Operators of rack servers often leave some 2.5-inch (SFF) hot-swap drive bays empty. An open bay lets cooling air bypass the fitted drives, leaks radio noise, and exposes the backplane to fingers. We need a blanking panel that fills one bay. A technician fits or removes it from the cold aisle (air up to 45 °C) with one hand and no tool, while the server runs and the neighbouring bays stay full. It must click home and stay until released.

The bay is plated steel and has nothing at its mouth to stop the panel. The maker is a general hardware firm with machining, sheet metal, presses, moulding, die casting, gasket converting and assembly, and the usual suppliers of springs, fasteners, films and finishes.

| Item | Target or limit |
| --- | --- |
| Volume | 500,000 a year |
| Bay, inside | 76.5 × 15.5 mm |
| Window in the bay's left wall | 7 mm long, 10 mm high, at mid-height; a catch must reach 3 to 5 mm past the wall's face |
| Stop on the bay's floor | 4 mm wide, 2.5 mm high, centred 28.7 mm left of the middle; its face is 103 mm behind the window's front edge |
| Free length | 6 mm ahead of the window's front edge, 20 mm behind the stop's face |
| Mass | 40 g at most |
| Pull held without release | 30 N |
| Push to fit | 30 N at most |
| Finger force to release | 10 N at most |
| Fittings and removals | 100 |
| Gaps in the radio screen | 8 mm long at most |
| Air passed at 50 Pa | 0.1 to 1 l/s, about as a fitted drive |
| Plastics | UL 94 V-0; single parts under 4 g may be HB |
| Marking | part code, 30 × 5 mm; lot code, 5 × 5 mm |

**Design reasoning**

Positions are given from the middle of the body's front face. "Left" and "right" are as seen from the front.

**What the bay and the hand ask for**

- The panel is located by two things: a stop deep in the bay and a window near its mouth, 103 mm apart. It must reach both.
- The hard pull is 30 N on a latched panel. It can also act between front and body, if the body sticks in a tight bay.
- The push to fit has two parts, the catch riding over the bay's edge and the drag of the screen's contacts. Together they have 30 N.

**Decisions**

1. **A full-length moulded body.** A short plug would be simpler, but the mouth has nothing to stop it. A folded steel body only 103 mm long has about 12,060 mm² of sheet. At 0.5 mm that is 12,060 × 0.5 × 0.00785 = 47 g, over the limit before it has a grip or latch. Aluminium would meet the mass but still need a moulded front. I choose a PC-ABS V0 tray, open upward, with 1.5 mm walls. It is 76 × 15 mm outside, which leaves 0.25 mm a side in the bay.

2. **A separate front.** The tray's mould opens upward. The grip and the latch's housing need one that opens front to back. Splitting them also gives a joint that can trap the screen and shut the latch in. The bezel, in the same resin, stands 18 mm ahead of the tray. The whole is 122 mm long.

3. **Stopping at the floor.** A slot 4.6 mm wide runs in from the tray's rear and ends square, 89 mm behind its front face. The 4 mm stop has 0.3 mm on each side, more than the 0.25 mm that the panel can shift from centre.

4. **A sliding latch, not a moulded spring arm.** An integral arm must move at least 3.5 mm: 3 mm of reach and up to 0.5 mm of gap. At 1.5 mm thick and 1% strain for repeated use it needs √(3 × 1.5 × 3.5 / (2 × 0.01)) = 28 mm. It would have to run backward from the window, through the screen or with the screen pushed deep into the bay. A latch that slides across the bezel stays ahead of the screen.
   - Two tips stand out 4.5 mm, so at least 4 mm passes the wall even with the panel hard to the right. The stroke of 5.5 mm draws them 1 mm inside the bezel.
   - Their front faces are square. With 30 N on one tip, 2.75 mm from its support, the root sees 30 × 2.75 / (3 × 6.2² / 6) = 4 MPa. The heels pass the force directly to the bezel's left wall.
   - Their backs slope at 38° to the way in. With friction on both the slope and the bezel's guide, they lock when 38° + 2φ = 90°, a friction coefficient of 0.49. Acetal keeps well below that.

5. **The spring.** It is 0.45 mm stainless wire, 5.5 mm outside, with 8 active coils and 17 mm free length. Its rate is 70,000 × 0.45⁴ / (8 × 5.05³ × 8) = 0.35 N/mm. Fitted at 11.5 mm it gives 1.9 N, and at the inner stop 3.8 N. It rides on a blade of the latch as long as the free spring, so it stays put during assembly.

6. **Pinch and pull in one grip.** Two pockets 11.5 mm deep flank the middle pad. The latch's tab stands in the left one. Finger and thumb squeeze tab and pad together, which releases the latch and grips the panel. The tab and the pad's far side each have a ridge to pull on.

7. **Metal fingers for the screen.** Conductive foam round the rim would be dragged over the mouth's and window's edges at every fitting. I use one piece of full-hard 301 strip, 0.05 mm thick. Its plate lies between bezel and tray, and 39 arched fingers fold forward round the bezel's neck.
   - The arches stand 0.55 mm proud, so the bay presses them about 0.3 mm. I estimate 0.5 to 0.6 N each, to be tested.
   - Force grows with thickness cubed. Strip of 0.1 mm would give about 4 N a finger, and at a friction of 0.3 a drag of 39 × 4 × 0.3 = 47 N.
   - Finger pitch is 4.75 mm on the long sides. A short tab takes one finger's place on top and clips the screen to the neck; the contacts beside it are 5.85 mm apart.

8. **Four snap hooks and two pilots.** Screws would add an operation to every panel. The hooks are 1.4 mm thick and 7.7 mm long, and bend 0.65 mm once: 3 × 1.4 × 0.65 / (2 × 7.7²) = 2.3% strain. If only two carry the 30 N, each takes 15 N at no more than 1.8 mm from the arm's middle. That gives 15 × 1.8 / (3.4 × 1.4² / 6) + 15 / (3.4 × 1.4) = 27 MPa. The tray's front wall is 2.5 mm thick here. Both pilots sit low, so the parts cannot go together upside down.

9. **A small, fixed leak.** Three 3.3 mm holes in the right pocket feed eight in the screen and the tray's front, then 27 vents of 2.4 mm at the rear. At 50 Pa the three pass 0.6 × 25.7 mm² × 9.1 m/s = 0.14 l/s. The holes behind them cut this to 0.13 l/s.

**How each piece is made at 500,000 a year**

At 30 s a shot, one cavity would run 4,200 hours a year, so moulds with two or more cavities are worth their cost.

- **Tray:** injection moulded, parted at the rim, with a slide at each end for the holes. The gate sits in a 0.6 mm well under the floor, so its stub stays off the sliding face. A pad above keeps the floor's thickness.
- **Bezel:** injection moulded, opening front to back. The hooks stand behind the pockets, so the mould reaches each barb through an opening there. Slides form the side windows, the roof's window and the grip's groove.
- **Latch:** injection moulded in acetal, parted at mid-height, with a slide between the tips. The tab is cored from below.
- **Screen:** progressive die. The rows stop short of the corners, where the strip carries the plate. Inner bend radii are at least 0.3 mm, six thicknesses.
- **Bought to drawing:** the coiled spring and two die-cut PET labels, 34 × 6.3 mm and 7.2 × 6.3 mm, one for each code.

**Closing it from behind**

1. Lay the bezel face down.
2. Slide the spring onto the latch's blade. Hook the tips into their windows at 15° and swing the latch down; ramps in the bezel squeeze the spring onto its seat.
3. Push the screen over pilots and hooks until its tab clicks.
4. Press the tray on until the four hooks click.
5. Stick both labels on the tray's floor.
6. Try click, hold and release in a gauge bay.

**Check against the brief**

- **Volume:** two cavities at 30 s need 2,100 hours a year; the assembly rate has to be worked out.
- **Fit in the bay:** 76 × 15 mm leaves 0.5 mm. The tolerances of bay and tray have still to be set against it. The fingers, 16.1 mm high and 77.1 mm wide when free, are meant to be pressed in.
- **Window and stop:** met at nominal size. The catch reaches 4 to 4.5 mm. From tip face to slot end is 102.6 mm. With the 0.2 mm between heels and bezel, that leaves 0.6 mm of play. At 45 °C the plastic outgrows the steel by about 0.15 mm; whether the rest covers the tolerances isn't shown.
- **Free length:** met, with 4 mm ahead of the window's edge (4.6 mm when pulled forward) and 15 mm behind the stop, of 6 and 20 mm.
- **Mass:** met, 33 g of 40 g.
- **Pull of 30 N:** to be tested. The stresses above are low, but the grip is about 40 mm to the side of the tips, so a pull also turns the panel in the bay. How hooks and bay walls take this turn must be worked out.
- **Push to fit:** to be tested. At a friction of 0.3 I expect about 9 N from the latch and 39 × 0.6 × 0.3 = 7 N from the fingers.
- **Release force:** 3.8 N from the spring; friction to be tested.
- **100 cycles:** to be tested, mainly on the fingers.
- **Screen gaps:** 5.85 mm of 8 mm while all contacts touch. With the panel hard to one side, the far ones keep only 0.55 − 0.5 = 0.05 mm of press. Attenuation is to be tested.
- **Air:** to be tested. The rim's gap, 46 mm² if fully open, could add 0.25 l/s, and the openings round hooks and latch add more.
- **Plastics:** tray and bezel are V-0, if the grade keeps that at 0.9 mm, the thin end of the bezel's drafted ribs. The acetal latch is HB and relies on the small-part exception, at an estimated 2 g. So do the PET labels, whose film must be ordered with a rating.
- **Marking:** met, each label is larger than its code.
- **One hand:** to be tried between full bays. The pockets give 11.4 mm beside the tab and 13.5 mm at the right, and must grow if that is too tight.
- **Backplane:** met, no hole in the tray's front is over 4 mm wide, so fingers stay out.

**Weak spots**

- The fingers suit a total clearance of 0.2 to 0.5 mm. The bay already leaves 0.5 mm, so its tolerance must be asked of the buyer and the arches raised to suit.
- Pressed flush they stay elastic by estimate, but a thumb that presses further can set them. This stays open; the neck needs a support under the arches.
- The panel has no shoulder, so it depends on the bay's stop.

design.py (build123d, millimetres) builds the pieces and their assembly, and ends with product, the parts list, where each made piece names the folder of its shop programs. Its other words: bodies: what moves as one, the first standing still; joins: how the copies of a body hold; joints: a tree, each at 0 in the pose drawn; flexible: thin and springy; stops: copies that meet at the end of a range; springs: their two ends; order: each copy with the way it comes from, and how far; show: about six seconds of the product at work; part_of: the larger machine; yearly: how many are made in a year; spec: the ratings, loads, sizes and flows of such a product; turn: leaves its place by turning; tools: tool points with their payload.

FILE: design.py
"""Blanking panel for a 2.5-inch (SFF) hot-swap drive bay."""
from math import copysign, cos, radians, sin, tan

from build123d import *


# The outside slides in a carrier bay for SFF-8201 drives (69.85 x 15), which has the server maker's own sizes:
# 76.5 x 15.5 inside, a window for the latch in its left wall, and a stop on its floor that meets the key slot's end
# A size named _AT is a distance ahead of the tray's front face.
WIDTH, HEIGHT = 76, 15
DRAFT, FACE_DRAFT, SHUT_DRAFT = 0.5, 1, 3
PLAY, CLOSE_PLAY = 0.3, 0.2

# Tray
WALL, RIB, FOOT_R, INSIDE_R = 1.5, 1.2, 0.8, 0.5
ROOM_END, FLOOR_END, LENGTH = 97, 99.5, 104
LIP_UNDER, LIP_DROP = 13.4, 0.6
ENTRY, ENTRY_L, SILL_Z = 30, 2.5, 2.4  # lead-in under the floor's rear edge, and the sill over it
FRONT_T, FRONT_TOP = 2.5, 13.2  # below its rim the front wall thickens, to carry the bezel's hooks
VENT_D, VENT_PITCH, VENT_X0, VENT_PLACES = 2.4, 3.85, -33.2, 18
UPPER_Z, UPPER_GAPS = 11.7, (3, 13)
LOWER_Z, LOWER_GAPS = 5.3, (0, 1, 2, 4, 5, 14, 15)
SHELF_Z = 9  # shelf behind the rear wall, tied to the lip by a rib at each upper gap
KEY_X, KEY_W, KEY_TOP, KEY_START = -28.7, 4.6, 5, 89
PAD_Y, PAD_D, PAD_EDGE, PAD_H = 52.5, 11.8, 0.9, 0.6
WELL_D, GATE_D, STUB_H = 10, 1.5, 0.5  # well under the pad, which keeps the gate's stub off the sliding face

# Labels
LABEL_T, LABEL_X, LABEL_W = 0.1, 11.2, 6.3
PART_LABEL_Y, PART_LABEL_L, PART_LABEL_R = 66.3, 34, 1
SMALL_LABEL_Y, SMALL_LABEL_L, SMALL_LABEL_R = 43.8, 7.2, 0.5

# Bezel
SKIN, EDGE_R, NECK_STEP = 1.8, 0.4, 0.5
FACE_AT, NOTCH_AT, SHOULDER_AT, POCKET_AT = 18, 12, 8, 6.5
LEFT_POCKET, RIGHT_POCKET, GRIP_X = (-27.6, -9), (16, 29.5), 14
LINE_INSET, LINE_W, LINE_DEPTH = 0.6, 0.4, 0.3
INLET_D, INLET_PITCH, INLET_X = 3.3, 4.4, 23
TAB_WINDOW = (4.9, 6.8)
SEAT_X, SEAT_L, SEAT_RAMP = 3.5, 7.5, 6.5  # fork whose ramps squeeze the spring onto its seat
STOP_H = 2  # ribs on roof and floor that stop the button
NECK_LEAD = 0.6  # chamfer that leads the shield's toes and tab onto the neck
GATE_X, GATE_FLAT = -12.5, 5  # sunk flat under the button, which keeps the gate off the sliding face
GATE_W, GATE_DEPTH, GATE_STUB = 3, 0.9, 0.4
INNER_AT, INNER_W, INNER_H = FACE_AT - SKIN, WIDTH - 2 * SKIN, HEIGHT - 2 * SKIN
BACK_AT = POCKET_AT - WALL

# Four hooks and two pilots run from the pockets' backs through the shield and the tray's front wall
HOOK_XS, HOOK_W, HOOK_T, BARB = (-20.8, 26.8), 3.4, 1.4, 0.7
CATCH_Z, NOSE, NOSE_L = 3.7, 25, 2.5  # the arms' outer faces at the barbs, and the noses' slant and length
CATCH_PLAY, WEDGE = 0.15, 0.2  # room for the barbs to click, which a wedge at their roots takes up
PASSAGE_H = 1.1  # opening through which the mould reaches each barb
WINDOW_Z, WINDOW_TOP = 1.3, CATCH_Z + WEDGE - CATCH_PLAY  # the hooks' windows leave them room to bend
PILOTS, PILOT_D, PILOT_HOLE = [(-25.6, -CATCH_Z), (20.8, -CATCH_Z)], 2.1, 2.4  # both low, so that nothing fits upside down
PILOT_Y, PILOT_LEAD, PILOT_RIB = 7.5, 0.5, 2.5
FRONT_INLETS = [(x, z) for x in (-34, -29.6, 16, 33) for z in (3.5, -3.5)]

# Latch
STROKE = 5.5  # draws the tips 1 inside the bezel, and leaves them in their windows
SWING = 15  # it is hooked into those windows at this angle and swung down
TIP_OUT, TIP_AT, TIP_LAND, TIP_H, TIP_Z, RAMP = 4.5, 13.6, 0.3, 3, 2.8, 38
ARM_T, ARM_AT, ELBOW_X, ELBOW = 1.6, 6.6, -25.8, 48
BUTTON_X, BUTTON_R, RIDGE = -15.2, 0.8, 1
BUTTON_END = -8  # inside the middle pad
SPRING_D, SPRING_WIRE, SPRING_COILS, SPRING_FREE = 5.5, 0.45, 8, 17  # 1.9 N at rest, 3.8 N at the stop
BLADE_W, BLADE_AT, BLADE_END = 3.8, 8.5, BUTTON_END + SPRING_FREE  # carries the whole free spring and runs in the fork
SPRING_FITTED = SEAT_X - BUTTON_END
LATCH_H = INNER_H - 2 * PLAY
HEEL_X = CLOSE_PLAY / 2 - WIDTH / 2  # the ramp starts inside the bezel's side
HEEL_AT = TIP_AT - TIP_LAND - (TIP_OUT + WIDTH / 2 + HEEL_X) / tan(radians(RAMP))
LEFT_WELL = (LEFT_POCKET[0] + (FACE_AT - NOTCH_AT) * tan(radians(SHUT_DRAFT)), BUTTON_X - RIDGE - PLAY)
RIGHT_WELL = (RIGHT_POCKET[0] + PLAY, RIGHT_POCKET[1] - (FACE_AT - NOTCH_AT) * tan(radians(FACE_DRAFT)))
POST_X, STOP_X = -INNER_W / 2, BUTTON_END + STROKE

# EMI shield
FOIL, FOLD_R = 0.05, 0.3  # full-hard strip: 0.5 N a finger in the bay, and still elastic when pressed flush
CROWN_R = 1.2  # tight enough to hold its angle against springback
PLATE_W, PLATE_H, RELIEF = 75, 14, 0.15  # base plate, trapped between bezel and tray
LONG_ROW, SIDE_ROW = 72.2, 12.2  # the rows end short of the corners, where the die carries the plate
RISE, RISE_L, FALL, TOE_L = 11, 2.8, 18, 0.3
PRELOAD = 3  # degrees that the fingers are folded further than they sit, so that their toes grip the neck
FINGERS, FINGER_PITCH, SIDE_PITCH = 16, 4.75, 4.2
SLIT_W, SLIT_START, SLIT_END = 1.1, 0.6, 5.9
TAB_L, TAB_HOOK = 4.4, 0.6  # the tab's end turns down and catches in the neck's window
TAB_X, TAB_W = FINGER_PITCH / 2, FINGER_PITCH - SLIT_W
CROWN_Z = (PLATE_H / 2 + RELIEF + (FOLD_R + FOIL) * cos(radians(RISE)) + RISE_L * sin(radians(RISE))
           + (CROWN_R + FOIL) * (1 - cos(radians(RISE))))
FALL_H = CROWN_Z - FOIL - (HEIGHT / 2 - NECK_STEP)  # the toe lands on the neck
FALL_L = (FALL_H - (CROWN_R + FOLD_R + FOIL) * (1 - cos(radians(FALL)))) / sin(radians(FALL))
# From the plate outward: a straight, then the angle and inner radius of a bend
FINGER = [(RELIEF, 90 - RISE, FOLD_R), (RISE_L, RISE + FALL, CROWN_R), (FALL_L, -FALL, FOLD_R), (TOE_L, 0, 0)]
TAB = [(RELIEF, 90, FOLD_R), (TAB_L, 90, FOLD_R), (TAB_HOOK, 0, 0)]
TOP_COMBS = [(-LONG_ROW / 2, -SLIT_W / 2), (FINGER_PITCH + SLIT_W / 2, LONG_ROW / 2)]
BOTTOM_COMB, SIDE_COMB, TAB_SPAN = (-LONG_ROW / 2, LONG_ROW / 2), (-SIDE_ROW / 2, SIDE_ROW / 2), (TAB_X - TAB_W / 2, TAB_X + TAB_W / 2)
LONG_SLITS = [(i - FINGERS / 2) * FINGER_PITCH for i in range(1, FINGERS)]
SIDE_SLITS = [-SIDE_PITCH, 0, SIDE_PITCH]
WINDOW_W, BARB_ROOM = HOOK_W + 2 * PLAY, CATCH_Z + BARB + CLOSE_PLAY  # the barbs pass the plate freely

MID = CROWN_Z
BASE = MID - HEIGHT / 2


def ahead(at):
    """The upright plane so far ahead of the tray's front face."""
    return Plane.XZ.offset(at)


def drafted(outline, depth, angle):
    """A sketch extruded from its plane, with sides that lean in by the angle."""
    plane = outline.workplanes[0]
    way = plane.z_dir * copysign(1, depth)
    solids = []
    for boss in extrude(outline.sketch, abs(depth), dir=way, mode=Mode.PRIVATE).solids():
        sides = [f for f in boss.faces() if abs(f.normal_at().dot(way)) < 0.5]
        solids.append(boss.draft(sides, Plane(plane.origin, z_dir=way), angle))
    return Part(solids)


def block(xs, height, start, end, angle, z=0):
    """A drafted rectangle between two x, run from one upright plane to another."""
    with BuildSketch(ahead(start)) as outline:
        with Locations((sum(xs) / 2, z)):
            Rectangle(xs[1] - xs[0], height)
    return drafted(outline, end - start, angle)


def front_holes(window_top):
    """Inlets, hook windows and pilot holes of shield and tray; the right pilot has a slot, which takes up shrinkage."""
    with BuildSketch() as holes:
        with Locations(FRONT_INLETS):
            Circle(INLET_D / 2)
        with Locations([(x, side * (WINDOW_Z + window_top) / 2) for x in HOOK_XS for side in (1, -1)]):
            RectangleRounded(WINDOW_W, window_top - WINDOW_Z, PLAY)
        with Locations(PILOTS[0]):
            Circle(PILOT_HOLE / 2)
        with Locations(PILOTS[1]):
            SlotOverall(PILOT_HOLE + 2 * PLAY, PILOT_HOLE)
    return holes.sketch


def tray_outside(length):
    """The tray's drafted section, run back from its front face."""
    foot = WIDTH / 2 - HEIGHT * tan(radians(DRAFT))
    with BuildPart() as bar:
        with BuildSketch(ahead(0)) as section:
            Polygon((-foot, 0), (foot, 0), (WIDTH / 2, HEIGHT), (-WIDTH / 2, HEIGHT), align=None)
            fillet(section.vertices().group_by(Axis.Y)[0], FOOT_R)
        extrude(amount=-length)
    return bar.part


def tray_room():
    with BuildPart() as room:
        with BuildSketch(Plane.XY.offset(HEIGHT), mode=Mode.PRIVATE) as rim:
            with Locations((0, (WALL + ROOM_END) / 2)):
                Rectangle(WIDTH - 2 * WALL, ROOM_END - WALL)
        add(drafted(rim, WALL - HEIGHT, DRAFT))
        with BuildSketch(Plane.YZ):  # thick part of the front wall
            Polygon((0, 0), (FRONT_T + FRONT_TOP * tan(radians(DRAFT)), 0), (FRONT_T, FRONT_TOP), (WALL, HEIGHT), align=None)
        extrude(amount=WIDTH, both=True, mode=Mode.SUBTRACT)
        ledge = room.edges().filter_by(Axis.X).filter_by_position(Axis.Z, FRONT_TOP - PLAY, FRONT_TOP + PLAY)
        fillet(ledge, WALL)
        fillet(room.edges().filter_by_position(Axis.Z, 0, HEIGHT / 2 + WALL), INSIDE_R)
    return room.part


def make_tray():
    back, entry = ROOM_END + WALL, FLOOR_END - ENTRY_L
    vent_x = [VENT_X0 + i * VENT_PITCH for i in range(VENT_PLACES)]
    with BuildPart() as tray:
        add(tray_outside(LENGTH))
        with BuildSketch(Plane.YZ):  # lead-ins above and below the lip
            Polygon((back, HEIGHT), (LENGTH, HEIGHT - LIP_DROP), (LENGTH, HEIGHT), align=None)
            Polygon((FLOOR_END, 0), (LENGTH, 0), (LENGTH, LIP_UNDER), align=None)
            Polygon((entry, 0), (LENGTH, 0), (LENGTH, (LENGTH - entry) * tan(radians(ENTRY))), align=None)
        extrude(amount=WIDTH, both=True, mode=Mode.SUBTRACT)
        add(tray_room(), mode=Mode.SUBTRACT)

        with BuildSketch(ahead(-back), mode=Mode.PRIVATE) as cells:  # cored out under the lip
            with Locations((0, (SILL_Z + LIP_UNDER) / 2)):
                Rectangle(WIDTH - 2 * WALL, LIP_UNDER - SILL_Z)
            with Locations((0, SHELF_Z)):
                Rectangle(WIDTH, RIB, mode=Mode.SUBTRACT)
            with Locations([(vent_x[i], SHELF_Z) for i in UPPER_GAPS]):
                Rectangle(RIB, HEIGHT, align=(Align.CENTER, Align.MIN), mode=Mode.SUBTRACT)
        coring = drafted(cells, back - LENGTH - WALL, -DRAFT)
        for cell in coring.solids():
            add(cell.fillet(EDGE_R, cell.edges().filter_by_position(Axis.Y, 0, LENGTH)), mode=Mode.SUBTRACT)

        with BuildSketch(ahead(-back)):  # vents
            for z, gaps in ((UPPER_Z, UPPER_GAPS), (LOWER_Z, LOWER_GAPS)):
                with Locations([(x, z) for i, x in enumerate(vent_x) if i not in gaps]):
                    Circle(VENT_D / 2)
        extrude(amount=2 * WALL, mode=Mode.SUBTRACT)
        with BuildSketch(ahead(-KEY_START), mode=Mode.PRIVATE) as key:  # slot through floor and rear wall
            with Locations((KEY_X, 0)):
                SlotOverall(2 * KEY_TOP, KEY_W, rotation=90)
        add(drafted(key, KEY_START - LENGTH, -DRAFT), mode=Mode.SUBTRACT)

        with BuildSketch(ahead(0)):
            with Locations((0, HEIGHT / 2)):
                add(front_holes(WINDOW_TOP))
        extrude(amount=-2 * FRONT_T, mode=Mode.SUBTRACT)
        with Locations((0, PAD_Y, WALL + PAD_H / 2)):  # round pad over the gate
            Cone(PAD_D / 2, PAD_D / 2 - PAD_EDGE, PAD_H)
        with Locations((0, PAD_Y, PAD_H / 2)):  # the gate's well
            Cone(WELL_D / 2, WELL_D / 2 - PAD_EDGE, PAD_H, mode=Mode.SUBTRACT)
        with Locations((0, PAD_Y, PAD_H - STUB_H / 2)):  # its stub at the longest
            Cylinder(GATE_D / 2, STUB_H)
    return tray.part


def bezel_notches():
    """The gaps between the three pads."""
    return [block(LEFT_POCKET, 2 * HEIGHT, FACE_AT, NOTCH_AT, SHUT_DRAFT),
            block(RIGHT_POCKET, 2 * HEIGHT, FACE_AT, NOTCH_AT, FACE_DRAFT)]


def bezel_wells():
    """The finger pockets' ends, between roof and floor."""
    return [block(LEFT_WELL, INNER_H, NOTCH_AT, POCKET_AT, SHUT_DRAFT),
            block(RIGHT_WELL, INNER_H, NOTCH_AT, POCKET_AT, FACE_DRAFT)]


def bezel_room():
    """The hollow that opens to the rear."""
    with BuildPart() as room:
        add(block((-INNER_W / 2, INNER_W / 2), INNER_H, INNER_AT, FOIL, -DRAFT))
        fillet(room.edges().filter_by_position(Axis.Y, -FACE_AT, -WALL), INSIDE_R)
    return room.part


def tip_windows():
    # Two windows in the left wall; their front edges flare so that the latch swings in
    front, rear, out = -TIP_AT - PLAY, CLOSE_PLAY - HEEL_AT, -WIDTH / 2 - TIP_OUT
    with BuildPart() as windows:
        with BuildSketch(Plane.XY.offset(TIP_Z), Plane.XY.offset(-TIP_Z)):
            Polygon((out, front - (POST_X - out) * tan(radians(SWING))), (POST_X, front), (POST_X + WALL, front),
                    (POST_X + WALL, rear), (out, rear), align=None)
        extrude(amount=TIP_H / 2 + PLAY, both=True)
    return windows.part


def tab_window():
    """The window in the neck's roof that the shield's tab catches in."""
    with BuildSketch(Plane.XY.offset(HEIGHT / 2)) as window:
        with Locations((TAB_X, -sum(TAB_WINDOW) / 2)):
            Rectangle(TAB_W + 2 * PLAY, TAB_WINDOW[1] - TAB_WINDOW[0])
    return drafted(window, -SKIN, DRAFT)


def grip_groove():
    """The groove that leaves a finger ridge on the middle pad."""
    with BuildSketch(Plane.XY.offset(HEIGHT / 2)) as groove:
        with Locations((GRIP_X, -NOTCH_AT)):
            Rectangle(RIGHT_WELL[0] - GRIP_X, INNER_AT - NOTCH_AT, align=(Align.MIN, Align.MAX))
    return drafted(groove, -HEIGHT, DRAFT)


def catch_y(side):
    """Where the upper (1) or lower (-1) barbs lie, behind the drafted front wall."""
    return FRONT_T + (FRONT_TOP - HEIGHT / 2 - side * CATCH_Z) * tan(radians(DRAFT)) + CATCH_PLAY


def hook(x, side):
    # A tapered bar with a slanted nose; its passage leaves the arm and the square barb
    xs, z, catch = (x - HOOK_W / 2, x + HOOK_W / 2), side * (CATCH_Z + (BARB - HOOK_T) / 2), catch_y(side)
    with BuildPart() as bar:
        add(block(xs, HOOK_T + BARB, -catch, BACK_AT + PLAY, -SHUT_DRAFT, z))
        add(block(xs, HOOK_T + BARB, -catch, -catch - NOSE_L, SHUT_DRAFT, z))
        with BuildSketch(Plane.YZ.offset(x)):
            top, end = CATCH_Z + BARB, catch + NOSE_L
            Polygon((catch + PLAY, side * top), (end, side * top), (end, side * (top - (NOSE_L - PLAY) * tan(radians(NOSE)))), align=None)
        extrude(amount=HOOK_W, both=True, mode=Mode.SUBTRACT)
    return bar.part


def hook_passages():
    # The openings from the pockets to the barbs; their chamfers leave the wedges
    half = (HOOK_W + CLOSE_PLAY) / 2
    with BuildPart() as passages:
        for side in (1, -1):
            add([block((x - half, x + half), PASSAGE_H, -catch_y(side), POCKET_AT, -SHUT_DRAFT, side * (CATCH_Z + PASSAGE_H / 2))
                 for x in HOOK_XS])
        chamfer([e for e in passages.edges().filter_by(Axis.X) if abs(abs(e.center().Z) - CATCH_Z) < WEDGE], WEDGE)
    return passages.part


def spring_fork():
    # Two ramped ribs, above and below the latch's blade, and the web that it slides on
    gap = ARM_T + 2 * PLAY
    with BuildPart() as fork:
        for side in (1, -1):
            add(block((SEAT_X, SEAT_X + SEAT_L), RIB, INNER_AT, FOIL + PLAY, DRAFT, side * (gap + RIB) / 2))
        chamfer(fork.edges().filter_by(Axis.Z).group_by(Axis.Y)[-1].group_by(Axis.X)[0], SEAT_RAMP)
        add(block((SEAT_X + PLAY, SEAT_X + PLAY + RIB), gap + RIB, INNER_AT, BLADE_AT + BLADE_W / 2 + PLAY, DRAFT))
    return fork.part


def make_bezel():
    rooted = INNER_H + SKIN  # inner walls stand in roof and floor
    pads = [(-WIDTH / 2, LEFT_POCKET[0]), (LEFT_POCKET[1], RIGHT_POCKET[0]), (RIGHT_POCKET[1], WIDTH / 2)]
    gate_flat = (GATE_X - GATE_FLAT / 2, GATE_X + GATE_FLAT / 2)
    with BuildPart() as bezel:
        add(block((-WIDTH / 2, WIDTH / 2), HEIGHT, SHOULDER_AT, FACE_AT, DRAFT))
        add(bezel_notches(), mode=Mode.SUBTRACT)
        corners = [e for e in bezel.edges().filter_by_position(Axis.Y, -FACE_AT, -NOTCH_AT) if abs(e.center().X) > INNER_W / 2]
        fillet(bezel.edges().group_by(Axis.Y)[0] + corners, EDGE_R)
        add(block((NECK_STEP - WIDTH / 2, WIDTH / 2 - NECK_STEP), HEIGHT - 2 * NECK_STEP, SHOULDER_AT, FOIL, DRAFT))  # neck
        chamfer(bezel.edges().group_by(Axis.Y)[-1], NECK_LEAD)
        add(bezel_room(), mode=Mode.SUBTRACT)

        add(block((RIGHT_WELL[0] - RIB, RIGHT_POCKET[1] + RIB), rooted, INNER_AT, BACK_AT, DRAFT))  # right pocket's walls
        add(block((GRIP_X - RIB, RIGHT_POCKET[0]), rooted, INNER_AT, NOTCH_AT - RIB, DRAFT))  # groove's wall
        add(block(LEFT_WELL, rooted, NOTCH_AT, BACK_AT, SHUT_DRAFT))  # left pocket's roof and floor
        add(block(LEFT_POCKET, ARM_T + 2 * PLAY, POCKET_AT, BACK_AT, -SHUT_DRAFT), mode=Mode.SUBTRACT)  # gap for the latch's arm
        add(bezel_notches() + bezel_wells() + [tip_windows(), tab_window(), grip_groove()], mode=Mode.SUBTRACT)
        add(block(gate_flat, 2 * NECK_STEP, SHOULDER_AT, NOTCH_AT, -DRAFT, -HEIGHT / 2), mode=Mode.SUBTRACT)
        with Locations((GATE_X, -SHOULDER_AT - GATE_DEPTH / 2, NECK_STEP - HEIGHT / 2)):  # the gate's stub at the longest
            Box(GATE_W, GATE_DEPTH, 2 * GATE_STUB)
        with BuildSketch(ahead(POCKET_AT)):  # air inlets
            with Locations((INLET_X, 0)), GridLocations(INLET_PITCH, 0, 3, 1):
                Circle(INLET_D / 2)
        extrude(amount=-WALL, mode=Mode.SUBTRACT)

        add(spring_fork())
        for side in (1, -1):  # inner stop, in line with the finger
            add(block((STOP_X, STOP_X + RIB), STOP_H + SKIN / 2, INNER_AT, BLADE_AT, DRAFT, side * (INNER_H - STOP_H + SKIN / 2) / 2))

        add([hook(x, side) for x in HOOK_XS for side in (1, -1)])
        add(hook_passages(), mode=Mode.SUBTRACT)
        with BuildSketch(ahead(-PILOT_Y)):  # pilots, which enter ahead of the hooks
            with Locations(PILOTS):
                Circle(PILOT_D / 2)
        extrude(amount=BACK_AT + PILOT_Y, taper=-DRAFT)
        chamfer(bezel.edges().group_by(Axis.Y)[-1], PILOT_LEAD)
        for x, z in PILOTS:  # ribs that tie them to the floor
            add(block((x - RIB / 2, x + RIB / 2), PILOT_RIB, BACK_AT, FOIL, DRAFT, z - PILOT_RIB / 2))

        with BuildSketch(ahead(FACE_AT)):  # outline on each pad
            for x0, x1 in pads:
                with Locations(((x0 + x1) / 2, 0)):
                    w, h = x1 - x0 - 2 * LINE_INSET, HEIGHT - 2 * LINE_INSET
                    RectangleRounded(w, h, LINE_W)
                    Rectangle(w - 2 * LINE_W, h - 2 * LINE_W, mode=Mode.SUBTRACT)
        extrude(amount=-LINE_DEPTH, mode=Mode.SUBTRACT)
    return bezel.part


def tip_gap():
    """The gap between the latch's two tips."""
    with BuildSketch(Plane.YZ.offset(POST_X + PLAY)) as gap:
        with Locations((-TIP_AT, 0)):
            Rectangle(TIP_AT, 2 * TIP_Z - TIP_H)
    return drafted(gap, -2 * TIP_OUT, -DRAFT)


def button_hollow():
    # The button is cored out from below
    with BuildSketch(Plane.XY.offset(-LATCH_H / 2)) as hollow:
        with Locations(((BUTTON_X + BUTTON_END) / 2, -(INNER_AT + FOIL) / 2)):
            RectangleRounded(BUTTON_END - BUTTON_X - 2 * WALL, INNER_AT - FOIL - 2 * (PLAY + WALL), INSIDE_R)
    return drafted(hollow, LATCH_H - WALL, DRAFT)

def make_latch():
    front, rear, point = PLAY - INNER_AT, -FOIL - PLAY, -WIDTH / 2 - TIP_OUT
    knee = ELBOW_X - (TIP_AT - PLAY - ARM_AT) / tan(radians(ELBOW))
    with BuildPart() as latch:
        with BuildSketch(mode=Mode.PRIVATE) as tips:  # square in front to hold, ramped behind to lead in
            Polygon((point, -TIP_AT), (POST_X + WALL, -TIP_AT), (POST_X + WALL, -HEEL_AT), (HEEL_X, -HEEL_AT),
                    (point, TIP_LAND - TIP_AT), align=None)
        add(drafted(tips, TIP_Z + TIP_H / 2, DRAFT))
        add(tip_gap(), mode=Mode.SUBTRACT)

        with BuildSketch(mode=Mode.PRIVATE) as ends:  # the post behind the tips, and the button with its finger ridge
            Polygon((POST_X, -TIP_AT), (POST_X + WALL, -TIP_AT), (POST_X + WALL, -HEEL_AT), (POST_X, -HEEL_AT), align=None)
            Polygon((BUTTON_X - RIDGE, front), (BUTTON_END, front), (BUTTON_END, rear), (BUTTON_X, rear),
                    (BUTTON_X, front + WALL), (BUTTON_X - RIDGE, front + RIDGE), align=None)
        add(drafted(ends, LATCH_H / 2, DRAFT))
        fillet(latch.edges().group_by(Axis.Z)[-1].sort_by(Axis.Y)[0], BUTTON_R)
        mirror(about=Plane.XY)
        add(button_hollow(), mode=Mode.SUBTRACT)

        with BuildSketch() as arm:  # runs round behind the finger; its rear corner is cut away for the swing
            Polygon((POST_X + PLAY, PLAY - TIP_AT), (knee, PLAY - TIP_AT), (ELBOW_X, -ARM_AT), (BUTTON_X + PLAY, -ARM_AT),
                    (BUTTON_X + PLAY, rear - PLAY), (POST_X + 2 * WALL, rear - PLAY), (POST_X + PLAY, -HEEL_AT), align=None)
            fillet(arm.vertices().filter_by_position(Axis.X, POST_X + WALL, ELBOW_X + PLAY), WALL)
        extrude(amount=ARM_T / 2, both=True)

        with BuildSketch() as blade:
            with Locations((BLADE_END, -BLADE_AT)):
                Rectangle(BLADE_END - BUTTON_END + PLAY, BLADE_W, align=(Align.MAX, Align.CENTER))
            fillet(blade.vertices().group_by(Axis.X)[-1], INSIDE_R)
        extrude(amount=ARM_T / 2, both=True)
    return latch.part


def make_latch_spring():
    with BuildPart() as spring:
        with BuildSketch():
            Circle(SPRING_D / 2)
            Circle(SPRING_D / 2 - SPRING_WIRE, mode=Mode.SUBTRACT)
        extrude(amount=SPRING_FITTED)
    return spring.part


def comb(profile, xs, slits=()):
    """A flange of the shield between two x, slit into fingers whose ends stay tied."""
    with BuildPart() as flange:
        with BuildSketch(Plane.YZ.offset(xs[0])):
            with BuildLine():
                at, heading = Vector(0, FOIL / 2), Vector(1, 0)
                for straight, angle, radius in profile:
                    run = Line(at, at + heading * straight)
                    if angle:
                        run = JernArc(run @ 1, heading, radius + FOIL / 2, angle)
                    at, heading = run @ 1, run % 1
            trace(line_width=FOIL)
        extrude(amount=xs[1] - xs[0])
        if slits:
            with BuildSketch(Plane.XZ):
                with Locations([(x, (SLIT_START + SLIT_END) / 2) for x in slits]):
                    SlotOverall(SLIT_END - SLIT_START, SLIT_W, rotation=90)
            extrude(amount=-HEIGHT, mode=Mode.SUBTRACT)
    return flange.part


def make_emi_shield():
    with BuildPart() as shield:
        with BuildSketch():
            Rectangle(PLATE_W, PLATE_H)
            add(front_holes(BARB_ROOM), mode=Mode.SUBTRACT)
        extrude(amount=FOIL)
        with Locations((0, PLATE_H / 2)):  # top row, and the short tab that holds the shield on the bezel
            add([comb(FINGER, xs, LONG_SLITS) for xs in TOP_COMBS] + [comb(TAB, TAB_SPAN)])
        with Locations((0, -PLATE_H / 2)):  # bottom row
            add(comb(FINGER, BOTTOM_COMB, LONG_SLITS), rotation=(0, 0, 180))
        with PolarLocations(PLATE_W / 2, 2):  # side rows
            add(comb(FINGER, SIDE_COMB, SIDE_SLITS), rotation=(0, 0, -90))
    return shield.part


def label(length, radius):
    with BuildPart() as film:
        with BuildSketch():
            RectangleRounded(LABEL_W, length, radius)
        extrude(amount=LABEL_T)
    return film.part


def make_part_label():
    return label(PART_LABEL_L, PART_LABEL_R)


def make_small_label():
    return label(SMALL_LABEL_L, SMALL_LABEL_R)


if __name__ == "__main__":
    assembly = Compound(children=[
        Location((0, 0, BASE)) * make_tray(),  # Tray-1
        Location((0, 0, MID)) * make_bezel(),  # Bezel-1
        Location((0, 0, MID)) * make_latch(),  # Latch-1
        Location((BUTTON_END, -BLADE_AT, MID), (0, 90, 0)) * make_latch_spring(),  # Latch spring-1
        Location((0, 0, MID), (90, 0, 0)) * make_emi_shield(),  # EMI shield-1
        Location((LABEL_X, PART_LABEL_Y, BASE + WALL)) * make_part_label(),  # Part label-1
        Location((LABEL_X, SMALL_LABEL_Y, BASE + WALL)) * make_small_label(),  # Small label-1
    ])

RESIN, GREY = "PC-ABS V0", "#c2c1bf plastic"
SLIDE_RESIN = "acetal (POM)"  # its low friction keeps the ramps from locking
product = {
    "name": "SFF drive bay blanking panel",
    "yearly": 500000,
    "part_of": "rack server",
    "pieces": {
        "Tray": {"folder": "tray", "material": RESIN, "finish": GREY},
        "Bezel": {"folder": "bezel", "material": RESIN, "finish": GREY},
        "Latch": {"folder": "latch", "material": SLIDE_RESIN, "finish": GREY},
        "Latch spring": {"folder": "latch_spring", "material": "stainless steel 304", "finish": "stainless steel"},  # hard-drawn spring wire
        "EMI shield": {"folder": "emi_shield", "material": "stainless spring steel 301", "finish": "stainless steel", "flexible": True},
        "Part label": {"folder": "part_label", "material": "PET", "finish": "white plastic"},
        "Small label": {"folder": "small_label", "material": "PET", "finish": "white plastic"},
    },
    "bodies": {"frame": ["Tray-1", "Bezel-1", "EMI shield-1"], "latch": ["Latch-1"]},
    "joins": [
        ["Bezel-1", "Tray-1", "snap"],  # the shield's plate is trapped between them
        ["Part label-1", "Tray-1", "glue"], ["Small label-1", "Tray-1", "glue"],  # by their own adhesive backing
    ],
    "joints": [{"name": "latch", "type": "slide", "on": "frame", "moves": "latch", "at": [BUTTON_END, -BLADE_AT, MID],
                "axis": [1, 0, 0], "range": [0, STROKE]}],
    "stops": [{"joint": "latch", "at": at, "between": ["Latch-1", "Bezel-1"]} for at in (0, STROKE)],
    "springs": [{"copy": "Latch spring-1", "from": ["latch", [BUTTON_END, -BLADE_AT, MID]], "to": ["frame", [SEAT_X, -BLADE_AT, MID]]}],
    "order": [
        {"put": ["Bezel-1"]},
        {"group": "sprung latch", "steps": [{"put": ["Latch-1"]}, {"put": ["Latch spring-1"], "from": [1, 0, 0], "travel": 20}]},
        {"put": ["@sprung latch"], "turn": {"at": [POST_X, -HEEL_AT, MID], "axis": [0, 0, 1], "angle": SWING},
         "path": [[5, 5 * tan(radians(SWING)), 0], [0, 25, 0]]},  # tips first; the fork's ramps squeeze the spring as it swings down
        {"put": ["EMI shield-1"], "from": [0, 1, 0], "travel": 20},
        {"put": ["Tray-1"], "from": [0, 1, 0], "travel": 10},
        {"put": ["Part label-1", "Small label-1"], "from": [0, 0, 1], "travel": 20},
    ],
    "show": [{"move": {"latch": at}, "seconds": seconds} for at, seconds in ((STROKE, 2), (0, 1), (STROKE, 2), (0, 1))],
    "spec": {
        "size": [TIP_OUT + WIDTH + BASE, FACE_AT + LENGTH, 2 * CROWN_Z],
        "grams": 33,
        "mates": [],  # guides, stop and latch window have the server maker's own sizes
        "swap": {"pull": [0, -1, 0], "grip": "Bezel-1", "release": "latch", "tools": False},
        "air": {"in": [0, -1, 0], "watts": 0},  # a blank only throttles the host's air
        "work": [{"drive": "latch", "by": "finger", "out": "latch", "travel": STROKE}],
        "loads": [{"on": "Latch-1", "newtons": 30, "way": [0, 1, 0], "at": [-WIDTH / 2 - TIP_OUT / 2, -TIP_AT, MID + TIP_Z]},  # the bay's window holds it against a pull
                  {"on": "Tray-1", "newtons": 30, "way": [0, 1, 0], "at": [0, ROOM_END, MID]}],  # a tight bay holds the tray back
    },
}
